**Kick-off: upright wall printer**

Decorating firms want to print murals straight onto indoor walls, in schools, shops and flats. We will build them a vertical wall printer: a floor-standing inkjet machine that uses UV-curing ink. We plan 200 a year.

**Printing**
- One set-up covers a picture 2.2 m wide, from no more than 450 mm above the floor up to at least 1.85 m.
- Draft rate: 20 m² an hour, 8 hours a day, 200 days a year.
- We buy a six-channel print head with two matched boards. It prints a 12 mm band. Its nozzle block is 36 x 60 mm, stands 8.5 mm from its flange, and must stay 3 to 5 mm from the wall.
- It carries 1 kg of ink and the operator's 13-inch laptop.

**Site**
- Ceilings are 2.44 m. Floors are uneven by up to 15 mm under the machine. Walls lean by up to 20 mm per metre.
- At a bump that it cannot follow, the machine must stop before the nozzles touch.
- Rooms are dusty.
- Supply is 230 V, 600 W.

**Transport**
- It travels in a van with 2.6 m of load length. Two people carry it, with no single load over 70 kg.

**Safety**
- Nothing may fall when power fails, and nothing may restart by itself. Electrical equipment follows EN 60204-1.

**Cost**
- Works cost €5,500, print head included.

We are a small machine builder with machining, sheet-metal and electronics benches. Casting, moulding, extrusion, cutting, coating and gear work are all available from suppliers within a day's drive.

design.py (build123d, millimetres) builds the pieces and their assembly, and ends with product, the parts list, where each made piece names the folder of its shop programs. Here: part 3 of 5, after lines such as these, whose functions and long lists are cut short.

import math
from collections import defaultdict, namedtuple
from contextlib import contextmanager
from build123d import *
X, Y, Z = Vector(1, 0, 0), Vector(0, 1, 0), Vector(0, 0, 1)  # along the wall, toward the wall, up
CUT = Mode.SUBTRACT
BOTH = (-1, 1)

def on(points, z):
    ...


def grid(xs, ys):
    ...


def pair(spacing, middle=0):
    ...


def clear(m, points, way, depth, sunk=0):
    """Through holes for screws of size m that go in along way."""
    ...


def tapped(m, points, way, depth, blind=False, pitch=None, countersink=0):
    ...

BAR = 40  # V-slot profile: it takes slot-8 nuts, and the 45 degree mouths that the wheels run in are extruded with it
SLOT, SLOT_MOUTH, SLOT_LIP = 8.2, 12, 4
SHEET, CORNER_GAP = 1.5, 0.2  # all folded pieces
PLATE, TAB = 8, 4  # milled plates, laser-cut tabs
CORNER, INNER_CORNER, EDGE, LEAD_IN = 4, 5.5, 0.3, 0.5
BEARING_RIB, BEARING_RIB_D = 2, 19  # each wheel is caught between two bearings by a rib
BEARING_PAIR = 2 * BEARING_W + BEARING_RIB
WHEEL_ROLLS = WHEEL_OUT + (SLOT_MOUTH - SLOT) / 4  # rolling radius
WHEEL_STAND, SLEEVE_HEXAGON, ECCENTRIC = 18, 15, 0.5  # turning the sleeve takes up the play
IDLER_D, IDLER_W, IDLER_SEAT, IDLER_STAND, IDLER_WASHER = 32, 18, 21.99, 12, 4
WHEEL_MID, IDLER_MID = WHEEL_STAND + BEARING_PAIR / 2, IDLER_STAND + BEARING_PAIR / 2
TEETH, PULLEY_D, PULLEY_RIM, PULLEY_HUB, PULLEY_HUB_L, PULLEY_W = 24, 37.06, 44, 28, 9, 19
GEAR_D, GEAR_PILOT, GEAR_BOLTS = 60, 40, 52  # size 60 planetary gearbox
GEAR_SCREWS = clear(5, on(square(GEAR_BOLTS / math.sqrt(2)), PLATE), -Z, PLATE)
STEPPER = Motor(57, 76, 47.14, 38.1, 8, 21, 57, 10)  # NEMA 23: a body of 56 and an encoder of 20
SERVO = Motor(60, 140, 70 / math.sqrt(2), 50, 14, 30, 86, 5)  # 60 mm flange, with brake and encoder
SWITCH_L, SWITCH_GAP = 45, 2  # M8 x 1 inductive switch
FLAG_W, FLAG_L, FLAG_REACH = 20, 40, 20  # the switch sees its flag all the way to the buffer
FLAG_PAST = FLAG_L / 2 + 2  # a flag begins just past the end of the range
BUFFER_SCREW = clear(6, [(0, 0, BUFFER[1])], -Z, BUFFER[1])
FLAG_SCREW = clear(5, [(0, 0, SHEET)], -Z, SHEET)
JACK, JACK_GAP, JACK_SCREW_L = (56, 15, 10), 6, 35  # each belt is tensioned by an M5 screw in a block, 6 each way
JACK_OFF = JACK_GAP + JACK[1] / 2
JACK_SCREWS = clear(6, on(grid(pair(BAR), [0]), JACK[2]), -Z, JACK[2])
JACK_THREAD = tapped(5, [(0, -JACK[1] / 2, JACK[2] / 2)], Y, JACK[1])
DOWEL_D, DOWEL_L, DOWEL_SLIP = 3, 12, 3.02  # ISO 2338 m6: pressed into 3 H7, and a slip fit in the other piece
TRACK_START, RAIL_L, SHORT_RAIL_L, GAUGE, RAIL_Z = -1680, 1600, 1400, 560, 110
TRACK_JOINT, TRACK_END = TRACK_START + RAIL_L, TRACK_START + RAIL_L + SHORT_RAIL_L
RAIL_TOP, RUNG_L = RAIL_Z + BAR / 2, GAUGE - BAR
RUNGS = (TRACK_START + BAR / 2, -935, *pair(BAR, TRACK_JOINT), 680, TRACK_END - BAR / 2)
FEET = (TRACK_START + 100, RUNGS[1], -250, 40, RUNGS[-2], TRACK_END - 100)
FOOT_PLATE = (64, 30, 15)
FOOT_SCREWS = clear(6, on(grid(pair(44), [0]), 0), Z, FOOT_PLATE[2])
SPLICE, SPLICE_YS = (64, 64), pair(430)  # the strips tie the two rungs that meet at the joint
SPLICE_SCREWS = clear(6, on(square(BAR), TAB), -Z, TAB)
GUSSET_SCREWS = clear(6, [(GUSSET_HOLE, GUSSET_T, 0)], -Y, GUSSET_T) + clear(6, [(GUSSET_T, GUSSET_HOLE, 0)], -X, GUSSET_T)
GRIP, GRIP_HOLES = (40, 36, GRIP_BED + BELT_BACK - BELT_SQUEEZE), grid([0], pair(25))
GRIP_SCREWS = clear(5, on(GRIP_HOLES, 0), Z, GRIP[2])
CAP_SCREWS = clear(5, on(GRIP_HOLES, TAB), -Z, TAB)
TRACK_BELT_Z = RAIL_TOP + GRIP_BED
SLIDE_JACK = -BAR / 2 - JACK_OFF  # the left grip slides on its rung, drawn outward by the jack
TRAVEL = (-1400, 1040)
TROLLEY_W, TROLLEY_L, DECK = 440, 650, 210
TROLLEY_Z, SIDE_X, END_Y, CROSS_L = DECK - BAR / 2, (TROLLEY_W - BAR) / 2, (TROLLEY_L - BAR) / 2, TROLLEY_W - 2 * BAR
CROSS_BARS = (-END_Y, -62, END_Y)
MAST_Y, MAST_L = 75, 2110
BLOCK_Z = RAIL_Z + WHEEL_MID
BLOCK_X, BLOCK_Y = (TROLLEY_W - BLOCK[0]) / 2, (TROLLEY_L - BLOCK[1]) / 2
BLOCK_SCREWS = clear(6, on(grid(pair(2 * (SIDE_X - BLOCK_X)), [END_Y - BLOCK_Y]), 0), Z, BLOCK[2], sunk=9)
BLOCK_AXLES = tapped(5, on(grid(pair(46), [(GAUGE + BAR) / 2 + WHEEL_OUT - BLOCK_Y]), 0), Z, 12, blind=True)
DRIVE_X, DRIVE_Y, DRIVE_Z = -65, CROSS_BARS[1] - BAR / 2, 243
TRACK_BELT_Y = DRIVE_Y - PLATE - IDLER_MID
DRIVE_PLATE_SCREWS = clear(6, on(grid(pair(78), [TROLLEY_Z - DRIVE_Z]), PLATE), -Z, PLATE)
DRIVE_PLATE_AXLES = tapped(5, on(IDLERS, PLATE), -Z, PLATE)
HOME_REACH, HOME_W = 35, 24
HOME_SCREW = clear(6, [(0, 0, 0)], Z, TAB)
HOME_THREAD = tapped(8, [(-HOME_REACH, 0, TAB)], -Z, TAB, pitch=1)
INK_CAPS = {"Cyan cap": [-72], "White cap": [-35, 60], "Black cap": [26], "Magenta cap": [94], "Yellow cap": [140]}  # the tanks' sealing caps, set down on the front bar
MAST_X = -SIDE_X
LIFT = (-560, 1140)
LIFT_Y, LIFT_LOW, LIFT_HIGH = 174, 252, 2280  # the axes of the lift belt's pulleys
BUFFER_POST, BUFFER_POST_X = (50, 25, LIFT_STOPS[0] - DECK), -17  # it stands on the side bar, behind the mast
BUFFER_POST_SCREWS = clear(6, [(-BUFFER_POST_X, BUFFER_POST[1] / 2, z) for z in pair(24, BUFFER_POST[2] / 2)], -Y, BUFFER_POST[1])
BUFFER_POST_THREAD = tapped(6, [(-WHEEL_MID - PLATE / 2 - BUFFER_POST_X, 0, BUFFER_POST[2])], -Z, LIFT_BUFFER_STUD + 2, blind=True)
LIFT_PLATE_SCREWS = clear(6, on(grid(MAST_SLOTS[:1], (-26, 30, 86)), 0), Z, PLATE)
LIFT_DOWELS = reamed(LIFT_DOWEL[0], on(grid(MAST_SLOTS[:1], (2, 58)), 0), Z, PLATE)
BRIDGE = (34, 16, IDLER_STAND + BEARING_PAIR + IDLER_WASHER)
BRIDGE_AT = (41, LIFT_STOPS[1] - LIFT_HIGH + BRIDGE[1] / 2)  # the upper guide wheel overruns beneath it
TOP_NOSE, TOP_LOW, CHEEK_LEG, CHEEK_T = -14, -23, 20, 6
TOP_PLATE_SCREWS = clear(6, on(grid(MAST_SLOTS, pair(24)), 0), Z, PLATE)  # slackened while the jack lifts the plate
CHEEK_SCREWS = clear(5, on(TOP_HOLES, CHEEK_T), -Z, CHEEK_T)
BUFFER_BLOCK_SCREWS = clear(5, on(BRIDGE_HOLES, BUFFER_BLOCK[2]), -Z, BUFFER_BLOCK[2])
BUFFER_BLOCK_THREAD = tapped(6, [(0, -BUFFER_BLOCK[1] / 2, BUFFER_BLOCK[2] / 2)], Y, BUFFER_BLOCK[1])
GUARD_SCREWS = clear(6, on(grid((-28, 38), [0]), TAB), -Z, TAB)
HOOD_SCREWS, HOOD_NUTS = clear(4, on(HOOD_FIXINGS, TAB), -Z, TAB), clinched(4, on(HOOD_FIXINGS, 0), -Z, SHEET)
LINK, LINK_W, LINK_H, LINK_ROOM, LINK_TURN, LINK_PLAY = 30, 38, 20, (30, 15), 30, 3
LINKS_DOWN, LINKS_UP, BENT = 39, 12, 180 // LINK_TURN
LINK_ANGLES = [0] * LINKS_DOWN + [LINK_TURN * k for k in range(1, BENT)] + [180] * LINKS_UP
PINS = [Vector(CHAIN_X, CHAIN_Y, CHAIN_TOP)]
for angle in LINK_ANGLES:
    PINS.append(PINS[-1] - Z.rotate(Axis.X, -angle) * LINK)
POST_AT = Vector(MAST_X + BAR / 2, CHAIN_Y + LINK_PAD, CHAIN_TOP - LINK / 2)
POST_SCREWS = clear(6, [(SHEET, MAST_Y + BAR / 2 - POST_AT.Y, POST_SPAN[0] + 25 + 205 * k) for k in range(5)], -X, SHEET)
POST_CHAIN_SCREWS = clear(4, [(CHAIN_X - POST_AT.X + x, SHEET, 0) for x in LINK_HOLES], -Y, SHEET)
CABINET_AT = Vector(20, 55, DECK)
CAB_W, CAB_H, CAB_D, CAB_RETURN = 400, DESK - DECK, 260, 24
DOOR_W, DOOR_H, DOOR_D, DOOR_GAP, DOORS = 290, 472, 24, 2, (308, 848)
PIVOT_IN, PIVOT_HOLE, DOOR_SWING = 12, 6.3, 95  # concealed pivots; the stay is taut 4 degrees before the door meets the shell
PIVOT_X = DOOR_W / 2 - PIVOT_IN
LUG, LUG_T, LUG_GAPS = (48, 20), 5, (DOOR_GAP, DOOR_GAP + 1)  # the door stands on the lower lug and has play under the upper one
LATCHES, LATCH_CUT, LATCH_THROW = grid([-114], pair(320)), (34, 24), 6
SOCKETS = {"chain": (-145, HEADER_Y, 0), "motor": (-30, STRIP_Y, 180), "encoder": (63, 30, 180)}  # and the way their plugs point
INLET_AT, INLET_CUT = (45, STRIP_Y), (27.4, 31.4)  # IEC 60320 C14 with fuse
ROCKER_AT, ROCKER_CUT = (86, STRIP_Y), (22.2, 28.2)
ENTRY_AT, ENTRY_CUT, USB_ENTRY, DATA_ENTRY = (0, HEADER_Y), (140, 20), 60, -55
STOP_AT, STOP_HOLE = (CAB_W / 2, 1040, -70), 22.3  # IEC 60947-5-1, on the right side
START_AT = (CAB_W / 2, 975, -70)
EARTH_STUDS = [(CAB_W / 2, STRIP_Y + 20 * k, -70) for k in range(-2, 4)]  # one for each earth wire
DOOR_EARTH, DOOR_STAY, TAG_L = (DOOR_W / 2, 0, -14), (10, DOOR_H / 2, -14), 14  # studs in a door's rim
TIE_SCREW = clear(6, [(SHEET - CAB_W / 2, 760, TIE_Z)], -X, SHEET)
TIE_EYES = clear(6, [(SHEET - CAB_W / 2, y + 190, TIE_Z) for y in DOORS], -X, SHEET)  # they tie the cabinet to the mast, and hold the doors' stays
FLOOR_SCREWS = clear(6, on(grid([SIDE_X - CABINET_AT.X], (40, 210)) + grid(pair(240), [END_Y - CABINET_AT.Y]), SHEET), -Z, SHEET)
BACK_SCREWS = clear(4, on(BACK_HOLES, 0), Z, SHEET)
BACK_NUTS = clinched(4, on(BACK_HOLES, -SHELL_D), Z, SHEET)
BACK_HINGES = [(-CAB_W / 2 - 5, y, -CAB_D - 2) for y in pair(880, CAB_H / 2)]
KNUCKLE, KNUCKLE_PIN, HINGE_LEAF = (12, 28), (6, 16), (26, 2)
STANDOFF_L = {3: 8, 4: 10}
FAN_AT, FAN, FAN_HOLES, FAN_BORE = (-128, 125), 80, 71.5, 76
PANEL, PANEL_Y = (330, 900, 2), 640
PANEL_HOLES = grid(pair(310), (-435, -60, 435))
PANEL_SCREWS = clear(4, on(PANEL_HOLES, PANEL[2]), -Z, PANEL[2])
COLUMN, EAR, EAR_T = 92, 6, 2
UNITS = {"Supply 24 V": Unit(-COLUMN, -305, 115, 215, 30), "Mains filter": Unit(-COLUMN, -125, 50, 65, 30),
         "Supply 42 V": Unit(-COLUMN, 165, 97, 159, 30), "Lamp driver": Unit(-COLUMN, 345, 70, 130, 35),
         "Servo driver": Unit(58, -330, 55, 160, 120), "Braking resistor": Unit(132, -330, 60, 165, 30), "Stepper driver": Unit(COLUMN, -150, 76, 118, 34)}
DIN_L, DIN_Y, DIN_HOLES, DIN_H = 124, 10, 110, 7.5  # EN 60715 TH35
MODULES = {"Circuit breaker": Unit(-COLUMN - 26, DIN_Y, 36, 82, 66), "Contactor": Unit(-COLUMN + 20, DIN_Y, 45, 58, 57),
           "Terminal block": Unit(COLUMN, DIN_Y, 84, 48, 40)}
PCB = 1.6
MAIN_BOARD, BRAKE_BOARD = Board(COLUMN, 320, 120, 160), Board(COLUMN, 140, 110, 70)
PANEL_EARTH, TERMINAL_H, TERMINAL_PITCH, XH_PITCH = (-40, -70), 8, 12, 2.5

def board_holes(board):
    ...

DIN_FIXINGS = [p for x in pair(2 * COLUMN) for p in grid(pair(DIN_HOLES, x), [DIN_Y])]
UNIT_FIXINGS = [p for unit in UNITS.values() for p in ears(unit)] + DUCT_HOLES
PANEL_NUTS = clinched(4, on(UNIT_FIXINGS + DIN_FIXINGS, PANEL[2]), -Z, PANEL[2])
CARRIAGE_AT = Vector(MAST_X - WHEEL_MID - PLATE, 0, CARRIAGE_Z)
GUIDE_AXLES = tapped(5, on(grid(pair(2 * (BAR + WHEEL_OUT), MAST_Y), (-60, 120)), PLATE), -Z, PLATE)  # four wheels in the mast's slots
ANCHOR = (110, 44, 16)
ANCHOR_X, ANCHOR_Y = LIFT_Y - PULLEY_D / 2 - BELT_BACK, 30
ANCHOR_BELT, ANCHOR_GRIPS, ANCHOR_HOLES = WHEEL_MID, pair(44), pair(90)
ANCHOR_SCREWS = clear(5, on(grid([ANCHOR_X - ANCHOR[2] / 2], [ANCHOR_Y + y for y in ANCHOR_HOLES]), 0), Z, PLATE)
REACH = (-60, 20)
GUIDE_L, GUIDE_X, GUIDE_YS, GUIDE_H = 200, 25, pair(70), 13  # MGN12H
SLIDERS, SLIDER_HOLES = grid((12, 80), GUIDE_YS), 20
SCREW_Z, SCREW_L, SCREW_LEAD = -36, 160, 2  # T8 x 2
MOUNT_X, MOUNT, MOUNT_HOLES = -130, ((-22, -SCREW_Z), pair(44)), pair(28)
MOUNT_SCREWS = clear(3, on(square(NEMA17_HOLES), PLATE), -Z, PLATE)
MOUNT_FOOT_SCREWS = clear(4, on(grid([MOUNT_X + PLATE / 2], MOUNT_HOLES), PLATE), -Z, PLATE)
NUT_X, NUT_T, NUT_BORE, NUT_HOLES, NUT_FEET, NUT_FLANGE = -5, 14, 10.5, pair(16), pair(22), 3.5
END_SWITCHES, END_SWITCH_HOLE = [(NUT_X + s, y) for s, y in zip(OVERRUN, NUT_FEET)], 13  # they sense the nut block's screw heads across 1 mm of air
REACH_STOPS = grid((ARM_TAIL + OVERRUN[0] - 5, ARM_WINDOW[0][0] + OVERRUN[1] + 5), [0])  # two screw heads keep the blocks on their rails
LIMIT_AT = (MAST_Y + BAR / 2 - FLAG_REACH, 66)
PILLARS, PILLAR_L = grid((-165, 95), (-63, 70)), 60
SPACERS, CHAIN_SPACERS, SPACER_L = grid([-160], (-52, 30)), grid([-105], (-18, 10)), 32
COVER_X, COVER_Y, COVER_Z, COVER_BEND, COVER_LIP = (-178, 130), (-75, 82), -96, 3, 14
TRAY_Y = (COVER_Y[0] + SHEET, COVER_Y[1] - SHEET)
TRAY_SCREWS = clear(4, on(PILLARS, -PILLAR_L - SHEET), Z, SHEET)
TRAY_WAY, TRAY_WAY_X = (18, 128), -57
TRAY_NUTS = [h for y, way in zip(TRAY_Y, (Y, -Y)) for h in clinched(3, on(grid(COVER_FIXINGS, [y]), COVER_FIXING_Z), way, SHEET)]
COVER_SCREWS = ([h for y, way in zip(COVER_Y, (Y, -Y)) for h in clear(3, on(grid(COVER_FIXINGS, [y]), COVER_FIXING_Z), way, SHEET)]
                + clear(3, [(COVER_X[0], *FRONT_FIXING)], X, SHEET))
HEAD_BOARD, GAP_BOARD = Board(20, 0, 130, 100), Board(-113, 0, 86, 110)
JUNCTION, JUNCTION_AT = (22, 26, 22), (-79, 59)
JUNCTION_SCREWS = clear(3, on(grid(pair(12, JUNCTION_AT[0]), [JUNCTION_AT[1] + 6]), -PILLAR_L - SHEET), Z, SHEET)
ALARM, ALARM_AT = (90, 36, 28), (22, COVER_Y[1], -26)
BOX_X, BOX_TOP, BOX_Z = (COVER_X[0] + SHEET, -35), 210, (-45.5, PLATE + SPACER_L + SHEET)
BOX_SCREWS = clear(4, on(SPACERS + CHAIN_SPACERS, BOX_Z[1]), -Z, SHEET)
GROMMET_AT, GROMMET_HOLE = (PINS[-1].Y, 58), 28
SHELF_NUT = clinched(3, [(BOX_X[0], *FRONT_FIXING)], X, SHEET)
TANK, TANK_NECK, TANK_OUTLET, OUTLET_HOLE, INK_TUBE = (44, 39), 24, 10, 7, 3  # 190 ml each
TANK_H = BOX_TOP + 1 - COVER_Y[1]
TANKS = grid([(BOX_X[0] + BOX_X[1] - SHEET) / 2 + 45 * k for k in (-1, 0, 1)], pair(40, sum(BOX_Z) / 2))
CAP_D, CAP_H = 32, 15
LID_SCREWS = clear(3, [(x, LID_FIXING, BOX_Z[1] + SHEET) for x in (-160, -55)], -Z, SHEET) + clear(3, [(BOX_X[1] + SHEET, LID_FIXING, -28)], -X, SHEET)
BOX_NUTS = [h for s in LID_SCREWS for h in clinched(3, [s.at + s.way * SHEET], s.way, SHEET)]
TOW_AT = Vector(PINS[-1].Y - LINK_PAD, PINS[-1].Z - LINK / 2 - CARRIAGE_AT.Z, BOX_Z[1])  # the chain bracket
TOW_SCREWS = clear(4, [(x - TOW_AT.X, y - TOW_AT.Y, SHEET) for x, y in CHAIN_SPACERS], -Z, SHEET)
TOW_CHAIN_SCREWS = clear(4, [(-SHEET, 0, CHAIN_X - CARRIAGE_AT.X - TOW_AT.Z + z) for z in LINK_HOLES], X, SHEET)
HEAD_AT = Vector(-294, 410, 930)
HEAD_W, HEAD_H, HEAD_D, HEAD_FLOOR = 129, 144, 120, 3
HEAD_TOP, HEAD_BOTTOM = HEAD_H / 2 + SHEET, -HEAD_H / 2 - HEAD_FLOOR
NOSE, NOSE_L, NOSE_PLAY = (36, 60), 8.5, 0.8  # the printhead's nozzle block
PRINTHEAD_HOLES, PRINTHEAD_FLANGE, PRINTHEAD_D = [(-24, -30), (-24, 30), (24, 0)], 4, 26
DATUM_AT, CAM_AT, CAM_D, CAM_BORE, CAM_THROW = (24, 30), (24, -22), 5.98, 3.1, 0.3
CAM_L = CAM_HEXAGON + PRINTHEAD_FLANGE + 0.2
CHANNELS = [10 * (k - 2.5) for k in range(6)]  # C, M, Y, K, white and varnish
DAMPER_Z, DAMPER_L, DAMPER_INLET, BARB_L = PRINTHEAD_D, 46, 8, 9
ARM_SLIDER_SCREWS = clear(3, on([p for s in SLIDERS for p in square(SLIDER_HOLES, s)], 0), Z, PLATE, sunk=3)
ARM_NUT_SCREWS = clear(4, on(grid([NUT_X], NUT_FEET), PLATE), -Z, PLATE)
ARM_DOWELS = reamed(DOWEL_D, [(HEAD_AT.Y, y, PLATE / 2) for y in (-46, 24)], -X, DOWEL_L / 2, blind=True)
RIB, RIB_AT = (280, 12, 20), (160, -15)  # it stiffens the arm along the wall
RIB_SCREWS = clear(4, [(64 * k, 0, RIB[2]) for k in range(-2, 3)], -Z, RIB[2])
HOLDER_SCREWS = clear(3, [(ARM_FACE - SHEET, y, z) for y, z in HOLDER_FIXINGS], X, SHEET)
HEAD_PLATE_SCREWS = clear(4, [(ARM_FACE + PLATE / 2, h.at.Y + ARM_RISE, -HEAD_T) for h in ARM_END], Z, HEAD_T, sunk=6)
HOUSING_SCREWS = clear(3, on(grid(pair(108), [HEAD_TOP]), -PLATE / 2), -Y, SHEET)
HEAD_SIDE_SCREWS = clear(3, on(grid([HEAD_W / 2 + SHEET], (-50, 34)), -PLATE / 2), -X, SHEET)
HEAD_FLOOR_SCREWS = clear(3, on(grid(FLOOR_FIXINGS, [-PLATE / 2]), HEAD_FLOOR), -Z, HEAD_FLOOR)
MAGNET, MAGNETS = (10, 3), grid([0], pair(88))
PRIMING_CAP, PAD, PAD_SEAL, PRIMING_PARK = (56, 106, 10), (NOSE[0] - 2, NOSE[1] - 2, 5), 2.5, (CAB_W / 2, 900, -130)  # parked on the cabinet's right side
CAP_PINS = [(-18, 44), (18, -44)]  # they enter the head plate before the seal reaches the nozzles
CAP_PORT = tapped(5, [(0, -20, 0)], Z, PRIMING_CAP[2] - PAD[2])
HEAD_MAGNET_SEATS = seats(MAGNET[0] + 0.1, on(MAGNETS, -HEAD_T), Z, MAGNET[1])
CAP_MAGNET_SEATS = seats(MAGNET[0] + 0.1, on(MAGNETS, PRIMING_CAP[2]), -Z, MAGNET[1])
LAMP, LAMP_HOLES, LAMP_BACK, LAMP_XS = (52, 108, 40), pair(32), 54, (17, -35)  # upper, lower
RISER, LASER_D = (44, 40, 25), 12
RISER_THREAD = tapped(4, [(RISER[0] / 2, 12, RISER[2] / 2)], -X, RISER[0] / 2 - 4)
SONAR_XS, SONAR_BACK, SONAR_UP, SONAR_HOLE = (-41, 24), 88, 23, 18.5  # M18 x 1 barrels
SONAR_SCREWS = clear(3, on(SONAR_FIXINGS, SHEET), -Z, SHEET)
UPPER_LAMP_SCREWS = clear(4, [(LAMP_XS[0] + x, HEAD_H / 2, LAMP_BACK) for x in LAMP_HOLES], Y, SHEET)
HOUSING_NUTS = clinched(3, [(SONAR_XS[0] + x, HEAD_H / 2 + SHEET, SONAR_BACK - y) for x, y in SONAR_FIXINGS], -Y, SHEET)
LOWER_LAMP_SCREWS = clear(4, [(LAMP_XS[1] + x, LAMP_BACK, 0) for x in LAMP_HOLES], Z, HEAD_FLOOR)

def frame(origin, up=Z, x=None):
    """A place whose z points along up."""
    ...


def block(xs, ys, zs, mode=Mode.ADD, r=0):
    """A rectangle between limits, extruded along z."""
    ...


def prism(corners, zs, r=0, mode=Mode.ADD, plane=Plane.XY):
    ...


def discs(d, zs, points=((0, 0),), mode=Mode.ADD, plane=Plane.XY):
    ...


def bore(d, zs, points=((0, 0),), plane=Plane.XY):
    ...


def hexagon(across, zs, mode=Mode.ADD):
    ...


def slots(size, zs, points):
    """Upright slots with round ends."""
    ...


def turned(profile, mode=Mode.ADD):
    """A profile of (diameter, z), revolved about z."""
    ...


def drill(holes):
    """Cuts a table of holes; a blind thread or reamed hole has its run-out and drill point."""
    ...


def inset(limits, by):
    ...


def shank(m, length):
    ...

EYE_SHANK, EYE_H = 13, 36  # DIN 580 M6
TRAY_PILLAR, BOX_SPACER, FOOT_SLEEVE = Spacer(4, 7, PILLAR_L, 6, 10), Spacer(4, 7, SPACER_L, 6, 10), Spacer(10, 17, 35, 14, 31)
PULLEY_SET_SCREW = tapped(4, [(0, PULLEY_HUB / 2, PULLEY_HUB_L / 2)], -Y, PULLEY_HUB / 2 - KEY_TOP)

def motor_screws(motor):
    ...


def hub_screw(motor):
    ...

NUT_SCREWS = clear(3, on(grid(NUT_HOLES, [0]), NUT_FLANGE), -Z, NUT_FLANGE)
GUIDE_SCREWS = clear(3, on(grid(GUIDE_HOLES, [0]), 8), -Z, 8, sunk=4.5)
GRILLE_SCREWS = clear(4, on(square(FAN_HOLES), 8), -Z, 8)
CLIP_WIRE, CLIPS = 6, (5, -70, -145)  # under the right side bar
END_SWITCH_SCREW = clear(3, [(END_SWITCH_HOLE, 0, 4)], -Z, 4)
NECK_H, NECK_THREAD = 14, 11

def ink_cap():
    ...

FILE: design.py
def make_vent_cap():
    with BuildPart() as cap:
        ink_cap()
        bore(2, (0, CAP_H))
    return cap.part


def make_stirrer_cap():
    with BuildPart() as cap:
        ink_cap()
        discs(14, (CAP_H, CAP_H + 8))
        discs(12, (-14, CAP_H))
        discs(3, (15 - TANK_H, 0))
        block(pair(12), pair(1.5), (8 - TANK_H, 25 - TANK_H))
        bore(2, (0, CAP_H), [(8.5, 0)])
    return cap.part


PRINTHEAD_SCREWS = [h._replace(d=4) for h in clear(3, on(PRINTHEAD_HOLES, PRINTHEAD_FLANGE), -Z, PRINTHEAD_FLANGE)]


def make_printhead():
    with BuildPart() as head:
        block(pair(NOSE[0]), pair(NOSE[1]), (-NOSE_L, 0), r=INNER_CORNER)
        block(pair(58), pair(76), (0, PRINTHEAD_FLANGE), r=3)
        block(pair(NOSE[0]), pair(64), (0, PRINTHEAD_D), r=2)
        discs(3, (PRINTHEAD_D, PRINTHEAD_D + 6), grid([0], CHANNELS))
        bore(1.5, (-NOSE_L, PRINTHEAD_D + 6), grid([0], CHANNELS))
        drill(PRINTHEAD_SCREWS)
        bore(DOWEL_SLIP, (0, PRINTHEAD_FLANGE), [DATUM_AT])
        slots((6, 8), (0, PRINTHEAD_FLANGE), [CAM_AT])
    return head.part


def make_damper():
    with BuildPart() as damper:
        prism([(-15, 0), (15, 0), (15, DAMPER_L), (-15, DAMPER_L)], pair(9.8), 4, plane=Plane.XZ)
        discs(5, (DAMPER_L, DAMPER_L + BARB_L), [(DAMPER_INLET, 0)])
        bore(INK_TUBE, (DAMPER_L + BARB_L - 4, DAMPER_L + BARB_L), [(DAMPER_INLET, 0)])
        bore(24, pair(6), [(0, DAMPER_L / 2)], Plane.XZ)
        bore(3, (0, DAMPER_L / 2))
        bore(2, (DAMPER_L / 2, DAMPER_L + BARB_L), [(DAMPER_INLET, 0)])
    return damper.part


LAMP_THREADS = tapped(4, on(grid(LAMP_HOLES, [0]), 0), Z, 10)
LENS_T = 6


def make_uv_lamp():
    """It shines along y, and stands on its screw face."""
    w, length, h = LAMP
    with BuildPart() as lamp:
        block(pair(w), pair(length), (0, h))
        for s, z in grid(BOTH, range(8, h - 4, 6)):
            block((s * (w / 2 - 3), s * w / 2), (-25, 40), pair(2.5, z), CUT)
        bore(30, (length / 2 - 3, length / 2), [(-7, h / 2)], Plane.XZ)  # fan
        discs(14, (length / 2 - 3, length / 2), [(-7, h / 2)], plane=Plane.XZ)
        block((12, 23), (-length / 2 - 7, -length / 2), pair(14, h / 2))  # socket
        drill(LAMP_THREADS)
    return lamp.part


def make_lamp_lens():
    with BuildPart() as lens:
        block(pair(LAMP[0] - 2), (LAMP[1] / 2, LAMP[1] / 2 + LENS_T), (1, LAMP[2] - 1))
    return lens.part


def make_distance_sensor():
    with BuildPart() as sensor:
        turned([(0, 41), (14, 41), (14, 42), (18, 42), (18, -16), (12, -16), (12, -28), (0, -28)])
    return sensor.part


def make_magnet():
    with BuildPart() as magnet:
        discs(MAGNET[0], (0, MAGNET[1]))
    return magnet.part


def pad_room(mode):
    block(inset(pair(PAD[0]), PAD_SEAL), inset(pair(PAD[1]), PAD_SEAL), (-PAD[2], 0), mode, INNER_CORNER - PAD_SEAL)


def make_priming_pad():
    with BuildPart() as pad:
        pad_room(Mode.ADD)
    return pad.part


def make_priming_seal():
    # The seal is 8 thick when free and 6 on the printhead's face; it is drawn as it is parked, squeezed to 5
    with BuildPart() as seal:
        block(pair(PAD[0]), pair(PAD[1]), (-PAD[2], 0), r=INNER_CORNER)
        pad_room(CUT)
    return seal.part


PORT_THREAD = 4


def make_suction_port():
    with BuildPart() as port:
        turned(shank(5, PORT_THREAD) + [(6.5, 0), (6.5, 11), (7.8, 11), (7.8, 12), (0, 12)])
        hexagon(8, (0, 3))
        turned([(0, -PORT_THREAD), (2, -PORT_THREAD), (2, 4), (3.8, 4), (4.3, 12), (0, 12)], CUT)  # Luer cone, ISO 80369-7
    return port.part


def make_laser():
    with BuildPart() as laser:
        turned([(0, 22), (6, 22), (6, 25), (LASER_D, 25), (LASER_D, -22), (0, -22)])
    return laser.part


# ================================================================ fitting: where each copy sits, and in which order it gets there

PLACES, BODIES = defaultdict(list), defaultdict(list)
ORDER, JOINS, JOINTS, COUPLES = [], [], [], []
BENCH = [ORDER]  # the lists of steps in hand, innermost last
ROLLING = {}  # each idle wheel: the axis that turns it, and its degrees a millimetre
BARS = []  # each profile's room, with the nuts that are slid into it


def spot(place, point=(0, 0, 0)):
    return (place * Pos(Vector(point))).position


def heading(place, way=Z):
    return Vector(*[round(v, 6) for v in spot(place, way) - spot(place)])


def copy(piece, body, place):
    PLACES[piece].append(place)
    BODIES[body].append(f"{piece}-{len(PLACES[piece])}")
    return BODIES[body][-1]


def step(names, way, travel, then=()):
    """then: further straight moves, from the place outward."""
    move = {"path": [way * travel, *then]} if then else {"from": way, "travel": travel}
    BENCH[-1].append({"put": names, **(move if BENCH[-1] else {})})
    return names


def put(piece, body, places, way=None, travel=60, then=()):
    """One step of the order; without a way, the copies come in along their own z."""
    places = places if isinstance(places, list) else [places]
    return step([copy(piece, body, place) for place in places], heading(places[0]) if way is None else way, travel, then)


def put_unit(parts, place, way, travel=60):
    """The parts of one bought unit, each on the body that carries it."""
    return step([copy(piece, body, place) for piece, body in parts], way, travel)


def thread_in(piece, body, place, how="threaded"):
    BENCH[-1].append({"put": [copy(piece, body, place)], "in_place": how})
    return BODIES[body][-1]


@contextmanager
def aside(name, way=Z, travel=100, then=()):
    """What is put inside this block is built on the bench, and comes in as one."""
    BENCH.append([])
    yield
    steps = BENCH.pop()
    BENCH[-1].append({"group": name, "steps": steps})
    step(["@" + name], way, travel, then)


def profile(piece, body, place, length, cells=1):
    """Puts a bar, and slides in the nuts that later screws will call for."""
    name, = put(piece, body, place)
    corners = [spot(place, p) for p in ((-BAR / 2, -BAR * cells / 2, 0), (BAR / 2, BAR * cells / 2, length))]
    BARS.append(([sorted(v) for v in zip(*corners)], heading(place), body, step([], heading(place), length + 20)))
    return name


def slot_nut(m, seat, length):
    tip, out = spot(seat, (0, 0, -length)), heading(seat)
    room, along, body, nuts = next(bar for bar in BARS if all(low < v < high for v, (low, high) in zip(tip, bar[0])))
    face = [limits[w > 0] if w else v for v, w, limits in zip(tip, out, room)]
    nuts.append(copy(f"Slot nut M{m}", body, frame(face, out, along)))


def screws(head, length, body, place, holes, nuts=False, then=()):
    """Screws for a table of holes, one step for each side that they come from."""
    sides = defaultdict(list)
    for h in holes:
        seat = place * frame(h.at + h.way * h.sunk, -h.way)
        sides[tuple(h.way)].append(seat)
        if nuts:
            slot_nut(h.screw, seat, length)
    for places in sides.values():
        put(f"{head} screw M{holes[0].screw}x{length}", body, places, travel=length + 2, then=then)


def join(how, names, other):
    JOINS.extend([name, other, how] for name in names)


def clinch(body, sheet, place, holes, then=()):
    for h in holes:
        join("press", put(f"Clinch nut M{h.screw}", body, place * frame(h.at + h.way * h.depth, h.way), travel=10, then=then), sheet)


def hinge(name, on_body, place, **more):
    JOINTS.append({"name": name, "type": "hinge", "on": on_body, "moves": name, "at": spot(place), "axis": heading(place), **more})


def slide(name, on_body, moves, at, axis, limits, **more):
    JOINTS.append({"name": name, "type": "slide", "on": on_body, "moves": moves, "at": at, "axis": axis, "range": limits, **more})


def on_bearings(piece, name, body, middle):
    """A wheel with a bearing pressed in from each side, pushed onto its sleeve."""
    out = heading(middle)
    with aside(name, out, 40):
        wheel, = put(piece, name, middle)
        for side, z in zip(BOTH, (-BEARING_PAIR / 2, BEARING_RIB / 2)):
            _, outer = put_unit([("Bearing inner ring", body), ("Bearing outer ring", name)], middle * Pos(0, 0, z), out * side, 25)
            join("press", [outer], wheel)
            if side < 0:
                put("Bearing spacer", body, middle * Pos(0, 0, -BEARING_RIB / 2), travel=25)
    hinge(name, body, middle)


def guide_wheel(name, body, axle, axis, sense):
    sleeve, end = axle * Pos(ECCENTRIC, 0), axle * Pos(0, 0, WHEEL_STAND + BEARING_PAIR)
    put("Wheel sleeve", body, sleeve)
    on_bearings("Wheel", name, body, sleeve * Pos(0, 0, WHEEL_MID))
    put("Idler washer", body, end)
    put("Cap screw M5x45", body, end * Pos(0, 0, IDLER_WASHER))
    ROLLING[name] = axis, sense * math.degrees(1 / WHEEL_ROLLS)


def idler(piece, name, axle):
    put("Idler sleeve", "trolley", axle)
    on_bearings(piece, name, "trolley", axle * Pos(0, 0, IDLER_MID))
    put("Idler washer", "trolley", axle * Pos(0, 0, IDLER_STAND + BEARING_PAIR))


def geared_drive(axis, motor, place, belt_at):
    """Gearbox, motor and pulley on their plate; belt_at is the middle of the belt from the gearbox's face."""
    name, out, shaft, rotor = axis.title(), heading(place), f"{axis} pulley", f"{axis} rotor"
    back, hub = place * Pos(0, 0, -motor.gearbox), place * Pos(0, 0, belt_at - PULLEY_HUB_L - PULLEY_W / 2)
    _, carrier, sun = put_unit([(f"{name} gearbox", "trolley"), (f"{name} gearbox output", shaft), (f"{name} gearbox input", rotor)], place, -out)
    screws("Button", 16, "trolley", place, GEAR_SCREWS)
    _, spindle = put_unit([(f"{name} motor", "trolley"), (f"{name} motor rotor", rotor)], back, -out)
    screws("Cap", 12, "trolley", back, motor_screws(motor))
    screws("Cap", 12, rotor, place, hub_screw(motor), then=[Z * GEAR_D])
    put("Drive pulley", shaft, hub)
    screws("Set", 5, shaft, hub, PULLEY_SET_SCREW)
    join("clamp", [sun], spindle)
    hinge(shaft, "trolley", place)
    hinge(rotor, "trolley", back)
    COUPLES.append({"follows": rotor, "drive": shaft, "ratio": motor.ratio, "between": [sun, carrier], "unit": True})


def tag_on_stud(tag, body, sheet, place, thickness=SHEET, then=()):
    join("press", put("Clinch stud", body, place, -heading(place), 20), sheet)
    for piece, height in ((tag, 0), ("Toothed washer", 1), ("Nut M4", 1.5)):
        put(piece, body, place * Pos(0, 0, thickness + height), travel=15, then=then)


def bonding_screw(seat, then):
    """It holds the cabinet and earths the profile behind it: the slot nut's serrations cut through the anodising."""
    for piece, height in (("Earth tag M6", 0), ("Toothed washer M6", 1), ("Button screw M6x12", 1.7)):
        put(piece, "trolley", seat * Pos(0, 0, height), travel=14, then=then)
    slot_nut(6, seat, 10)


def board_on_standoffs(piece, body, sheet, place, board):
    """place is the middle of the board, on the far face of its sheet."""
    holes, seat = board_holes(board._replace(x=0, y=0)), place * Pos(0, 0, STANDOFF_L[3])
    join("press", put("Standoff M3", body, [place * Pos(*p) for p in holes], -heading(place), 15), sheet)
    put(piece, body, seat)
    screws("Button", 6, body, seat, clear(3, on(holes, PCB), -Z, PCB))


def flag(body, place):
    put("Switch flag", body, place)
    screws("Button", 12, body, place, FLAG_SCREW, nuts=True)


def jack(body, place):
    """The block with its screw and lock nut; the screw pushes along the block's y."""
    along = place * frame(JACK_THREAD[0].at, -Y)
    with aside(f"{body} jack", heading(place), 30):
        put("Jack block", body, place)
        with aside(f"{body} jack screw", heading(along), JACK_SCREW_L):
            put("Jack screw", body, along * Pos(0, 0, JACK_SCREW_L - JACK[1] - JACK_GAP))
            put("Nut M5", body, along, -heading(along), JACK_SCREW_L)


def buffer(body, at, out, along, travel):
    """Its nut shares a slot with the wheels, so it is slid in by itself."""
    put("Slot nut M6", body, frame(at, out, along), along, travel)
    put("Buffer", body, frame(at, out), travel=15)
    screws("Button", 30, body, frame(at, out), BUFFER_SCREW)


DRIVE = frame((DRIVE_X, DRIVE_Y, DRIVE_Z), -Y)
HOME = Pos(SIDE_X, FLAG_REACH - GAUGE / 2, DECK - BAR - TAB)
HOME_SWITCH = Pos(SIDE_X - HOME_REACH, FLAG_REACH - GAUGE / 2, RAIL_TOP + SHEET + SWITCH_GAP)
LIFT_DRIVE = frame((MAST_X + BAR / 2 + SHEET + PLATE, LIFT_Y, LIFT_LOW), -X, -Y)
MAST_TOP = frame((MAST_X + BAR / 2 + PLATE, LIFT_Y, LIFT_HIGH), -X, -Y)
CABINET = frame(CABINET_AT, -Y)
SHELL_EARTHS = [CABINET * frame(at, -X, -Z) for at in EARTH_STUDS]
DOOR_STUDS = {"Earth tag": frame(DOOR_EARTH, -X), "Stay eye": frame(DOOR_STAY, -Y, -X)}
TROLLEY_BOND, MAST_BOND = frame(CABINET_AT + FLOOR_SCREWS[0].at, Z, -X), CABINET * frame(TIE_SCREW[0].at, X)
BACK = CABINET * Pos(0, 0, -CAB_D)
BY_THE_BACK = [Y * (CAB_D + 60)]  # the way out while the back panel is off
ELECTRONICS = BACK * Pos(0, PANEL_Y, STANDOFF_L[4])
CARRIAGE = frame(CARRIAGE_AT, X)
LIMIT_SWITCH = CARRIAGE * frame((*LIMIT_AT, MAST_X - BAR / 2 - SHEET - SWITCH_GAP - CARRIAGE_AT.X), -Z)
REACH_MOTOR = CARRIAGE * frame((MOUNT_X, 0, SCREW_Z), X, -Z)
HEAD = frame(HEAD_AT, -Y)
RISER_PLACE = HEAD * frame((LAMP_XS[0], HEAD_TOP, LAMP_BACK), Y)
LAMPS = [RISER_PLACE * Pos(0, 0, RISER[2]), HEAD * frame((LAMP_XS[1], HEAD_BOTTOM, LAMP_BACK), -Y, -X)]
SONARS = [HEAD * frame((SONAR_XS[0], HEAD_TOP, SONAR_BACK), Y), HEAD * frame((SONAR_XS[1], HEAD_BOTTOM, SONAR_BACK), -Y, -X)]
LAPTOP_PLACE = Pos(30, CABINET_AT.Y + 10, DECK + CAB_H)
BRICK_PLACE = Pos(-310, -410, 0) * Rot(Z=-28)


def tray_side(board):
    return CARRIAGE * frame((board.x, board.y, -PILLAR_L), -Z, -X)


def fit_track():
    for section, rail, start, length in (("left section", "Rail", TRACK_START, RAIL_L), ("right section", "Short rail", TRACK_JOINT, SHORT_RAIL_L)):
        with aside(section, X):
            for side in BOTH:
                with aside(f"{section} rail {side}", Y * side):
                    profile(rail, "track", frame((start, side * GAUGE / 2, RAIL_Z), X), length)
            for x in (x for x in RUNGS if start < x < start + length):
                inward = 1 if x < start + length / 2 else -1
                with aside(f"rung at {x:.0f}"):
                    profile("Rung", "track", frame((x, -RUNG_L / 2, RAIL_Z), Y), RUNG_L)
                for side in BOTH:
                    corner = frame((x + inward * BAR / 2, side * RUNG_L / 2, RAIL_Z), Z * -(inward * side), X * inward)
                    put("Corner bracket", "track", corner, Z)
                    screws("Button", 16, "track", corner, GUSSET_SCREWS, nuts=True, then=[X * inward * 60, Z * 60])
            for x, y in grid([x for x in FEET if start < x < start + length], pair(GAUGE)):
                plate = Pos(x, y, RAIL_Z - BAR / 2 - FOOT_PLATE[2])
                put("Foot plate", "track", plate, -Z)
                screws("Cap", 25, "track", plate, FOOT_SCREWS, nuts=True)
                put("Foot sleeve", "track", plate * Rot(X=180), travel=20)
                with aside(f"foot at {x:.0f}, {y:.0f}", -Z, 30):
                    put("Levelling foot", "track", Pos(x, y, 0))
                    put("Nut M10", "track", plate * Rot(X=180) * Pos(0, 0, FOOT_SLEEVE.length), Z, 35)
            if start == TRACK_START:
                put("Splice pin", "track", [frame((TRACK_JOINT, y, RAIL_Z), X) for y in pair(GAUGE)])
    for y in SPLICE_YS:
        strip = Pos(TRACK_JOINT, y, RAIL_TOP)
        put("Splice strip", "track", strip)
        screws("Button", 16, "track", strip, SPLICE_SCREWS, nuts=True)
    for x in inset(TRAVEL, -FLAG_PAST):
        flag("track", frame((spot(HOME_SWITCH).X + x, -GAUGE / 2, RAIL_TOP), Z, Y))


def frame_screws(seats):
    """Button heads that stand off a bar's end, and slide into the slot of the bar that it meets."""
    for at, out in seats:
        put("Button screw M8x20", "trolley", frame(Vector(at) + out * SLOT_LIP, out))


def fit_trolley():
    with aside("trolley", X, TRACK_END + TROLLEY_W):
        for side in BOTH:
            with aside(f"side bar {side}"):
                profile("Side bar", "trolley", frame((side * SIDE_X, -TROLLEY_L / 2, TROLLEY_Z), Y), TROLLEY_L)
        for y in CROSS_BARS:
            with aside(f"cross bar at {y:.0f}", Y, TROLLEY_L / 2 + BAR - y):
                profile("Cross bar", "trolley", frame((-CROSS_L / 2, y, TROLLEY_Z), X), CROSS_L)
                frame_screws([((side * CROSS_L / 2, y, TROLLEY_Z), X * side) for side in BOTH])
        for k, (x, side) in enumerate(grid(pair(2 * BLOCK_X), BOTH)):
            place = frame((x, side * BLOCK_Y, BLOCK_Z), Z, X * side)
            put("Wheel block", "trolley", place, -Z)
            screws("Cap", 35, "trolley", place, BLOCK_SCREWS, nuts=True)
            for n, axle in enumerate(BLOCK_AXLES, 2 * k + 1):
                guide_wheel(f"track wheel {n}", "trolley", place * frame(axle.at, -Z), "travel", side)
        with aside("travel drive", Z, 150):
            put("Drive plate", "trolley", DRIVE)
            geared_drive("travel", STEPPER, DRIVE, DRIVE_Y - TRACK_BELT_Y)
            for name, axle in zip(("left idler", "right idler"), DRIVE_PLATE_AXLES):
                idler("Idler roller", name, DRIVE * Pos(axle.at))
                ROLLING[name] = "travel", -math.degrees(2 / IDLER_D)
                put("Cap screw M5x40", "trolley", DRIVE * Pos(axle.at + Z * BRIDGE[2]))
        screws("Cap", 20, "trolley", DRIVE, DRIVE_PLATE_SCREWS, nuts=True)
        join("snap", put("Cable clip", "trolley", [frame((SIDE_X, y, DECK - BAR), -Z, Y) for y in CLIPS]), "Side bar-2")
        put("Switch tab", "trolley", HOME, -Z)
        screws("Button", 16, "trolley", HOME, HOME_SCREW, nuts=True)
        put("Limit switch", "trolley", HOME_SWITCH)
        put("Switch nut", "trolley", HOME * Pos(HOME_THREAD[0].at))
    slide("travel", "track", "trolley", (0, 0, RAIL_Z), X, TRAVEL)
    clamps = [Pos(x, TRACK_BELT_Y, RAIL_TOP) for x in (RUNGS[0], RUNGS[-1])]
    with aside("belt slide"):
        under = clamps[0] * frame((SLIDE_JACK, 0, 0), -Z, Y)
        put("Belt slide", "track", clamps[0])
        jack("track", under)
        screws("Button", 16, "track", under, JACK_SCREWS)
    put("Belt grip", "track", clamps[1])
    thread_in("Track belt", "track", Pos(TRACK_START, TRACK_BELT_Y, TRACK_BELT_Z))
    thread_in("Track belt bight", "trolley", DRIVE * Pos(0, 0, DRIVE_Y - TRACK_BELT_Y))
    for clamp in clamps:
        cap = clamp * Pos(0, 0, GRIP[2])
        put("Belt cap", "track", cap)
        screws("Cap", 20, "track", cap, CAP_SCREWS, nuts=True)
    for x, side in grid((RUNGS[0], RUNGS[-1]), BOTH):
        buffer("track", (x, side * (GAUGE + BAR) / 2, RAIL_Z), Y * side, X * math.copysign(1, x), BAR)


def fit_mast():
    with aside("mast", Y, TROLLEY_L / 2):
        profile("Mast", "trolley", Pos(MAST_X, MAST_Y, DECK), MAST_L, 2)
        frame_screws([((MAST_X, y, DECK), -Z) for y in pair(BAR, MAST_Y)])
    for z in inset(LIFT, -FLAG_PAST):
        flag("trolley", frame((MAST_X - BAR / 2, MAST_Y + BAR / 2, CARRIAGE_AT.Z + LIMIT_AT[1] + z), -X, -Y))
    post = Pos(MAST_X + BUFFER_POST_X, MAST_Y + BAR + BUFFER_POST[1] / 2, DECK)
    put("Buffer post", "trolley", post, Y)
    screws("Button", 35, "trolley", post, BUFFER_POST_SCREWS, nuts=True)
    put("Lift buffer", "trolley", post * Pos(BUFFER_POST_THREAD[0].at), travel=20)


def fit_door(name, place):
    latches = {f"{name} latch {k}": place * Pos(*at) for k, at in enumerate(LATCHES, 1)}
    pivots = [place * frame((PIVOT_X, side * (DOOR_H / 2 + gap), -PIVOT_IN), Y * -side) for side, gap in zip(BOTH, LUG_GAPS)]
    put("Hinge washer", "trolley", pivots[0], -Y)
    with aside(name, -Y):
        door, = put("Door", name, place)
        for tag, stud in DOOR_STUDS.items():
            tag_on_stud(tag, name, door, place * stud, then=[Y * 40])
        cases = put("Latch", name, list(latches.values()))
        join("snap", cases, door)
    for (latch, at), case in zip(latches.items(), cases):
        bolt, = put("Latch bolt", latch, at, X, then=BY_THE_BACK)
        slide(latch, name, latch, spot(at), X, (0, LATCH_THROW), holds_by=[case, bolt])
    for pivot in pivots:
        put("Hinge screw", "trolley", pivot, travel=15)
    # The swing ends when the wire stay is taut; the stay is drawn among the cables
    hinge(name, "trolley", pivots[0], range=(0, DOOR_SWING), after=dict.fromkeys(latches, LATCH_THROW))


def fit_cabinet():
    floor = Pos(CABINET_AT)
    with aside("cabinet", X, 500):
        shell, = put("Cabinet shell", "trolley", CABINET)
        for y in DOORS:  # TIG-welded, then the cabinet is powder-coated as one
            lugs = [CABINET * frame((PIVOT_X, y + side * (DOOR_H / 2 + gap + LUG_T), -SHEET), Y * -side, X * -side) for side, gap in zip(BOTH, LUG_GAPS)]
            keepers = [CABINET * frame((-DOOR_W / 2 - DOOR_GAP - 0.5, y + at - TAB / 2, -SHEET), Y) for _, at in LATCHES]
            join("weld", put("Hinge lug", "trolley", lugs, Y) + put("Door keeper", "trolley", keepers, Y), shell)
        join("weld", put("Cabinet floor", "trolley", floor, -Z) + put("Cabinet top", "trolley", floor * Pos(0, 0, CAB_H - SHEET)), shell)
        join("weld", put("Laptop rim", "trolley", floor * Pos(0, 0, CAB_H)), "Cabinet top-1")
        join("weld", put("Back hinge pin", "trolley", [CABINET * frame(at, Y) for at in BACK_HINGES], -X), shell)
        for side in BOTH:
            clinch("trolley", shell, CABINET, [h for h in BACK_NUTS if h.at.X * side > 0], [X * -side * CAB_RETURN, *BY_THE_BACK])
        for stud in SHELL_EARTHS:
            tag_on_stud("Earth tag", "trolley", shell, stud, then=[X * -30, *BY_THE_BACK])
        join("snap", put("Mains inlet", "trolley", CABINET * Pos(*INLET_AT)) + put("Cable entry", "trolley", CABINET * Pos(*ENTRY_AT)), shell)
        join("snap", put_unit([("Mains switch", "trolley"), ("Switch rocker", "trolley")], CABINET * Pos(*ROCKER_AT), -Y)[:1], shell)
        put("Round socket", "trolley", [CABINET * Pos(x, y) for x, y, _ in SOCKETS.values()])
        put("Socket nut", "trolley", [CABINET * frame((x, y, -SHEET), -Z) for x, y, _ in SOCKETS.values()])
        put("Stop button", "trolley", CABINET * frame(STOP_AT, X))
        put("Button nut", "trolley", CABINET * frame(STOP_AT, -X) * Pos(0, 0, SHEET))
        put("Start button", "trolley", CABINET * frame(START_AT, X))
        put("Start button nut", "trolley", CABINET * frame(START_AT, -X) * Pos(0, 0, SHEET))
        for boot, at, unit in (("Inlet boot", INLET_AT, "Mains inlet-1"), ("Switch boot", ROCKER_AT, "Mains switch-1")):
            join("press", put(boot, "trolley", CABINET * Pos(*at), Y), unit)
    screws("Button", 12, "trolley", floor, FLOOR_SCREWS[1:], nuts=True, then=[X * -30, *BY_THE_BACK])
    bonding_screw(TROLLEY_BOND, [X * -30, *BY_THE_BACK])
    bonding_screw(MAST_BOND, [X * 40, *BY_THE_BACK])
    for seat in (CABINET * frame(h.at, X) for h in TIE_EYES):
        slot_nut(6, seat, EYE_SHANK)
        put("Eye bolt", "trolley", seat, travel=50, then=BY_THE_BACK)
    with aside("lift drive", X, 70, [Z * 20, *BY_THE_BACK]):
        put("Lift plate", "trolley", LIFT_DRIVE)
        join("press", put("Dowel 8x14", "trolley", [LIFT_DRIVE * Pos(h.at) for h in LIFT_DOWELS]), "Lift plate-1")
        geared_drive("lift", SERVO, LIFT_DRIVE, spot(LIFT_DRIVE).X - MAST_X)
    screws("Cap", 20, "trolley", LIFT_DRIVE, LIFT_PLATE_SCREWS, nuts=True, then=[X * 30 + Z * 100, *BY_THE_BACK])
    for name, y in zip(("lower door", "upper door"), DOORS):
        fit_door(name, CABINET * Pos(0, y))


def fit_electronics():
    face = ELECTRONICS * Pos(0, 0, PANEL[2])
    with aside("back panel", Z, KNUCKLE_PIN[1] + 2, [Y * 300]):
        back, = put("Cabinet back", "trolley", BACK)
        join("weld", put("Back hinge socket", "trolley", [CABINET * frame(at, Y) for at in BACK_HINGES], Y), back)
        join("press", put("Standoff M4", "trolley", [BACK * Pos(x, PANEL_Y + y) for x, y in PANEL_HOLES], Y), back)
        grille = BACK * frame((*FAN_AT, 0), -Z)
        put("Fan", "trolley", BACK * Pos(*FAN_AT, SHEET))
        put("Fan grille", "trolley", grille)
        screws("Button", 16, "trolley", grille, GRILLE_SCREWS)
        with aside("electronics", -Y):
            plate, = put("Electronics plate", "trolley", ELECTRONICS)
            clinch("trolley", plate, ELECTRONICS, PANEL_NUTS)
            tag_on_stud("Earth tag", "trolley", plate, ELECTRONICS * Pos(*PANEL_EARTH) * Rot(Z=180), PANEL[2])
            for piece, board in (("Main board", MAIN_BOARD), ("Brake board", BRAKE_BOARD)):
                board_on_standoffs(piece, "trolley", plate, ELECTRONICS * Pos(board.x, board.y), board)
            for piece, unit in UNITS.items():
                put(piece, "trolley", face * Pos(unit.x, unit.y))
            put("Cable duct", "trolley", face)
            screws("Button", 6, "trolley", face, clear(4, on(UNIT_FIXINGS, EAR_T), -Z, EAR_T))
            rails = put("DIN rail", "trolley", [face * Pos(x, DIN_Y) for x in pair(2 * COLUMN)])
            screws("Button", 6, "trolley", face, clear(4, on(DIN_FIXINGS, 1), -Z, 1))
            for piece, unit in MODULES.items():
                join("snap", put(piece, "trolley", face * Pos(unit.x, unit.y)), rails[unit.x > 0])
        screws("Button", 8, "trolley", ELECTRONICS, PANEL_SCREWS)
    screws("Button", 8, "trolley", BACK, BACK_SCREWS)


def glue_magnets(body, piece, place, holes):
    magnets = put("Magnet", body, [place * frame(h.at, h.way) for h in holes], -heading(place, holes[0].way))
    join("glue", magnets, piece)
    return magnets


def fit_lamp(place):
    put_unit([("UV lamp", "head"), ("Lamp lens", "head")], place, heading(place))

def fit_distance_sensor(place):
    barrel = place * frame((0, 0, SONAR_UP), Y)
    put("Sensor bracket", "head", place)
    screws("Button", 5, "head", place, SONAR_SCREWS)
    put("Distance sensor", "head", barrel, -Y, 80)
    put("Sensor nut", "head", barrel * Pos(0, 0, SHEET))
    put("Sensor nut", "head", barrel * Rot(X=180))


def fit_head():
    with aside("head plate", Y):
        plate, = put("Head plate", "head", HEAD)
        join("press", put("Dowel 3x12", "head", HEAD * Pos(*DATUM_AT, PRINTHEAD_FLANGE - DOWEL_L)), plate)
        glue_magnets("head", plate, HEAD, HEAD_MAGNET_SEATS)
        printhead, = put("Printhead", "head", HEAD)
        put("Skew cam", "head", HEAD * frame((*CAM_AT, CAM_L), -Z) * Pos(0, -CAM_THROW), -Y)
        put("Cap screw M3x20", "head", HEAD * Pos(*CAM_AT, CAM_L))
        screws("Cap", 10, "head", HEAD, PRINTHEAD_SCREWS)
        for y in CHANNELS:
            join("press", put("Damper", "head", HEAD * Pos(0, y, DAMPER_Z)), printhead)  # pushed on by hand, over the damper's own O-ring
    screws("Cap", 12, "head", HEAD, HEAD_PLATE_SCREWS)
    put("Damper holder", "head", HEAD, travel=BARB_L + 2, then=[X * -80])
    screws("Button", 8, "head", HEAD, HOLDER_SCREWS)
    floor = HEAD * frame((0, -HEAD_H / 2, 0), -Y)
    with aside("head floor", -Z):
        put("Head floor", "head", floor)
        fit_lamp(LAMPS[1])
        screws("Cap", 12, "head", floor, LOWER_LAMP_SCREWS)
        fit_distance_sensor(SONARS[1])
    screws("Button", 8, "head", floor, HEAD_FLOOR_SCREWS)
    with aside("head housing", Z, 200):
        housing, = put("Head housing", "head", HEAD)
        join("weld", put("Head side", "head", HEAD, X), housing)
        clinch("head", housing, HEAD, HOUSING_NUTS)
        put("Lamp riser", "head", RISER_PLACE)
        put("Laser", "head", RISER_PLACE * frame((0, 0, RISER[2] / 2), Y))
        screws("Set", 16, "head", RISER_PLACE, RISER_THREAD)
        fit_lamp(LAMPS[0])
        screws("Cap", 35, "head", HEAD, UPPER_LAMP_SCREWS)
        fit_distance_sensor(SONARS[0])
    screws("Button", 8, "head", HEAD, HOUSING_SCREWS + HEAD_SIDE_SCREWS)


def fit_reach():
    for y in GUIDE_YS:
        rail = CARRIAGE * frame((GUIDE_X, y, 0), -Z)
        put("Guide rail", "carriage", rail)
        screws("Cap", 10, "carriage", rail, GUIDE_SCREWS)
    put("Guide block", "head", [CARRIAGE * frame(p, -Z) for p in on(SLIDERS, 0)], Y, GUIDE_L)
    for at in on(END_SWITCHES, 0):
        put("End switch", "carriage", CARRIAGE * frame(at, -Z))
        screws("Cap", 10, "carriage", CARRIAGE * frame(at, -Z), END_SWITCH_SCREW)
    arm, nut_block = CARRIAGE * Pos(0, 0, -GUIDE_H - PLATE), CARRIAGE * frame((NUT_X - NUT_T / 2, 0, SCREW_Z), X, Z)
    with aside("head arm", -X):
        put("Head arm", "head", arm)
        join("press", put("Dowel 3x12", "head", [arm * frame(h.at + h.way * h.depth, X) for h in ARM_DOWELS]), "Head arm-1")
        put("Nut block", "head", nut_block, -X)
        screws("Cap", 16, "head", arm, ARM_NUT_SCREWS)
        nut, = put("Lead nut", "head", nut_block * Pos(0, 0, NUT_T))
        screws("Cap", 10, "head", nut_block * Pos(0, 0, NUT_T), NUT_SCREWS)
        rib = arm * frame((*RIB_AT, 0), -Z)
        put("Arm rib", "head", rib)
        screws("Cap", 30, "head", rib, RIB_SCREWS)
    screws("Cap", 8, "head", arm, ARM_SLIDER_SCREWS)
    for end, at in zip(("rear", "front"), on(REACH_STOPS, 0)):
        with aside(f"{end} reach stop", -X):
            put("Cap screw M6x20", "carriage", CARRIAGE * frame(at - Z * GUIDE_H, -Z))
            put("Nut M6", "carriage", CARRIAGE * frame(at, -Z), X, 20)
    mount = REACH_MOTOR * Rot(Z=180)
    with aside("reach drive", -Y, SCREW_L + 60):
        put("Motor mount", "carriage", mount)
        _, screw = put_unit([("Reach motor", "carriage"), ("Lead screw", "lead screw")], REACH_MOTOR, -Y, SCREW_L + 10)
        screws("Cap", 12, "carriage", mount, MOUNT_SCREWS)
    screws("Cap", 16, "carriage", CARRIAGE, MOUNT_FOOT_SCREWS)
    slide("reach", "carriage", "head", spot(CARRIAGE, (GUIDE_X, 0, -GUIDE_H / 2)), Y, REACH)
    hinge("lead screw", "carriage", REACH_MOTOR)
    COUPLES.append({"follows": "lead screw", "drive": "reach", "ratio": -360 / SCREW_LEAD, "between": [screw, nut], "unit": True})


def fit_tanks():
    tanks = [CARRIAGE * frame((x, COVER_Y[1], z), Y) for x, z in TANKS]
    put("Box spacer", "carriage", [CARRIAGE * Pos(*p, PLATE) for p in SPACERS + CHAIN_SPACERS])
    with aside("tank box", X, 150):
        box, = put("Tank box", "carriage", CARRIAGE)
        join("weld", put("Tank shelf", "carriage", CARRIAGE, -Y, 160), box)  # at its side flange and up the rear corner
        clinch("carriage", box, CARRIAGE, BOX_NUTS, [Z * 40])
        clinch("carriage", "Tank shelf-1", CARRIAGE, SHELF_NUT, [X * -40])
        join("snap", put("Grommet", "carriage", CARRIAGE * Pos(*GROMMET_AT, BOX_Z[1])), box)
    screws("Button", 8, "carriage", CARRIAGE, BOX_SCREWS[:len(SPACERS)])
    put("Chain bracket", "carriage", CARRIAGE * Pos(TOW_AT))
    screws("Button", 8, "carriage", CARRIAGE * Pos(TOW_AT), TOW_SCREWS)
    for tank in tanks:
        put_unit([("Ink tank", "carriage"), ("Float switch", "carriage")], tank, Z, 150)
    put("Tank lid", "carriage", CARRIAGE, Z)
    screws("Button", 5, "carriage", CARRIAGE, LID_SCREWS)
    necks = [tank * Pos(0, 0, TANK_H + NECK_H - NECK_THREAD) for tank in tanks]
    put("Stirrer cap", "carriage", necks.pop(4), travel=150)
    put("Vent cap", "carriage", necks)


def fit_carriage():
    anchor = CARRIAGE * frame((ANCHOR_X - ANCHOR[2], ANCHOR_Y, PLATE), X)
    with aside("print unit", Z, MAST_L - 500):
        put("Carriage plate", "carriage", CARRIAGE)
        put("Belt anchor", "carriage", anchor, X)
        screws("Cap", 16, "carriage", CARRIAGE, ANCHOR_SCREWS)
        for n, axle in enumerate(GUIDE_AXLES, 1):
            guide_wheel(f"mast wheel {n}", "carriage", CARRIAGE * frame(axle.at, Z, Y), "lift", math.copysign(1, axle.at.X - MAST_Y))
        put("Limit switch", "carriage", LIMIT_SWITCH)
        put("Switch nut", "carriage", CARRIAGE * frame((*LIMIT_AT, 0), -Z))
        fit_reach()
        fit_head()
        put("Tray pillar", "carriage", [CARRIAGE * frame(p, -Z) for p in on(PILLARS, 0)])
        with aside("board tray", -X):
            tray, = put("Board tray", "carriage", CARRIAGE)
            clinch("carriage", tray, CARRIAGE, TRAY_NUTS, [X * -40])
            join("snap", put("Oval grommet", "carriage", CARRIAGE * Pos(TRAY_WAY_X, sum(TRAY_Y) / 2, -PILLAR_L)), tray)
            for piece, board in (("Head board", HEAD_BOARD), ("Gap board", GAP_BOARD)):
                board_on_standoffs(piece, "carriage", tray, tray_side(board), board)
            put("Cable junction", "carriage", CARRIAGE * Pos(*JUNCTION_AT, -PILLAR_L))
            screws("Button", 6, "carriage", CARRIAGE, JUNCTION_SCREWS)
        screws("Button", 8, "carriage", CARRIAGE, TRAY_SCREWS)
        fit_tanks()
        put("Carriage cover", "carriage", CARRIAGE, -X, 200)
        screws("Button", 5, "carriage", CARRIAGE, COVER_SCREWS)
        join("glue", put("Ink alarm", "carriage", CARRIAGE * frame(ALARM_AT, Y)), "Carriage cover-1")  # by its adhesive pad
    slide("lift", "trolley", "carriage", (MAST_X, MAST_Y, CARRIAGE_AT.Z), Z, LIFT)
    with aside("mast top", X):
        cheek = MAST_TOP * Pos(0, 0, PLATE + BRIDGE[2])
        put("Top plate", "trolley", MAST_TOP)
        put("Top bridge", "trolley", MAST_TOP * Pos(*BRIDGE_AT, PLATE))
        idler("Return pulley", "return pulley", MAST_TOP * Pos(0, 0, PLATE))
        put("Top cheek", "trolley", cheek)
        screws("Cap", 45, "trolley", cheek, CHEEK_SCREWS[:1])
        stop = cheek * Pos(*BRIDGE_AT, CHEEK_T)
        put("Buffer block", "trolley", stop)
        screws("Cap", 70, "trolley", stop, BUFFER_BLOCK_SCREWS)
        put("Lift buffer", "trolley", stop * frame(BUFFER_BLOCK_THREAD[0].at, -Y), travel=20)
    screws("Cap", 20, "trolley", MAST_TOP, TOP_PLATE_SCREWS, nuts=True)
    under = frame((MAST_X + BAR / 2, MAST_Y, LIFT_HIGH + TOP_LOW - JACK_OFF), X)
    jack("trolley", under)
    screws("Cap", 20, "trolley", under, JACK_SCREWS, nuts=True)
    thread_in("Lift belt", "trolley", frame((MAST_X, LIFT_Y, LIFT_LOW), X))
    guard = frame((-TROLLEY_W / 2, LIFT_Y, TROLLEY_Z), -X, -Y)
    with aside("pulley guard", -X):
        clinch("trolley", *put("Pulley hood", "trolley", guard), guard, HOOD_NUTS)
        put("Pulley guard", "trolley", guard)
        screws("Button", 8, "trolley", guard, HOOD_SCREWS)
    screws("Button", 16, "trolley", guard, GUARD_SCREWS, nuts=True)
    for x in ANCHOR_GRIPS:
        grip = anchor * frame((x, ANCHOR_BELT, ANCHOR[2] + GRIP[2]), -Z)
        put("Belt grip", "carriage", grip, Y, 15, [Z * 300, X * -80])
        screws("Cap", 16, "carriage", grip, GRIP_SCREWS)


LAST_LINK = len(LINK_ANGLES) - 1
SWAYING = (1, LINKS_DOWN - math.ceil(LIFT[1] / 2 / LINK) - 1)  # the pins that take up the sway while the bend rolls from link to link


def link_body(k):
    return "trolley" if k == 0 else "carriage" if k == LAST_LINK else f"link {k}"


def chain_bend(pin, lift):
    """The angle at a pin; the bend moves half as far as the carriage."""
    first = LINKS_DOWN - lift / 2 / LINK
    return LINK_TURN * max(0, min(pin + 1, first + BENT) - max(pin, first))


def fit_chain():
    put("Chain post", "trolley", Pos(POST_AT), X)
    screws("Button", 12, "trolley", Pos(POST_AT), POST_SCREWS, nuts=True)
    for k, turn in enumerate(LINK_ANGLES):
        thread_in("Chain end" if k in (0, LAST_LINK) else "Chain link", link_body(k), Pos(PINS[k]) * Rot(X=-turn), "opened")
        if 0 < k < LAST_LINK:
            bent = chain_bend(k, 0)
            hinge(link_body(k), link_body(k - 1), frame(PINS[k], -X), range=(-bent - LINK_PLAY, LINK_TURN - bent + LINK_PLAY), limp=True)
    screws("Button", 8, "trolley", Pos(POST_AT), POST_CHAIN_SCREWS)
    screws("Button", 8, "carriage", CARRIAGE * Pos(TOW_AT), TOW_CHAIN_SCREWS)


def fit_outside():
    put("Round plug", "trolley", [CABINET * Pos(x, y) * Rot(Z=turn) for x, y, turn in SOCKETS.values()], travel=20)
    put("Mains plug", "trolley", CABINET * Pos(*INLET_AT))
    join("rests", put_unit([("Laptop", "trolley"), ("Laptop screen", "trolley")], LAPTOP_PLACE, Z, 30)[:1], "Cabinet top-1")
    face = CABINET * frame(PRIMING_PARK, -X, Z)
    with aside("priming cap", X):
        back = face * Pos(0, 0, -PRIMING_CAP[2])
        cap, = put("Priming cap", "trolley", back)
        join("press", put("Dowel 3x12", "trolley", [face * Pos(*p, -DOWEL_L / 2) for p in CAP_PINS]), cap)
        put("Suction port", "trolley", back * frame(CAP_PORT[0].at, -Z))
        join("magnet", glue_magnets("trolley", cap, back, CAP_MAGNET_SEATS), "Cabinet shell-1")
        join("glue", put("Priming seal", "trolley", face) + put("Priming pad", "trolley", face), cap)
    put("Power brick", "trolley", BRICK_PLACE, -Y)
    for piece, xs in INK_CAPS.items():
        join("rests", put(piece, "trolley", [Pos(x, -END_Y + 4, DECK) for x in xs]), "Cross bar-1")


# ================================================================ cables

CABLES = []
BLACK, GREY, EARTH = "black rubber", "grey plastic", "#7aa52a plastic"
BEND_RADII = 3.3  # diameters
TRUNK_D, LOOP_D = 7.5, 1.6  # the 24 V trunk, and the stop loop's single wires
CORE_D, CORE_SHIFT, CORE_COLOURS = 1.2, 0.85, ("red plastic", "black plastic", "blue plastic", "green plastic")


def laid(d, corners, body, radius=None):
    """The points and directions of a cable that is laid straight from corner to corner, with a round bend at each."""
    corners = [Vector(c) for c in corners]
    ways = [(b - a).normalized() for a, b in zip(corners, corners[1:])]
    through = [[body, corners[0], ways[0]]]
    for corner, before, after in zip(corners[1:], ways, ways[1:]):
        back = (radius or BEND_RADII * d) * math.tan(math.radians(before.get_angle(after)) / 2)
        through += [[body, corner - before * back, before], [body, corner + after * back, after]]
    return through + [[body, corners[-1], ways[-1]]]
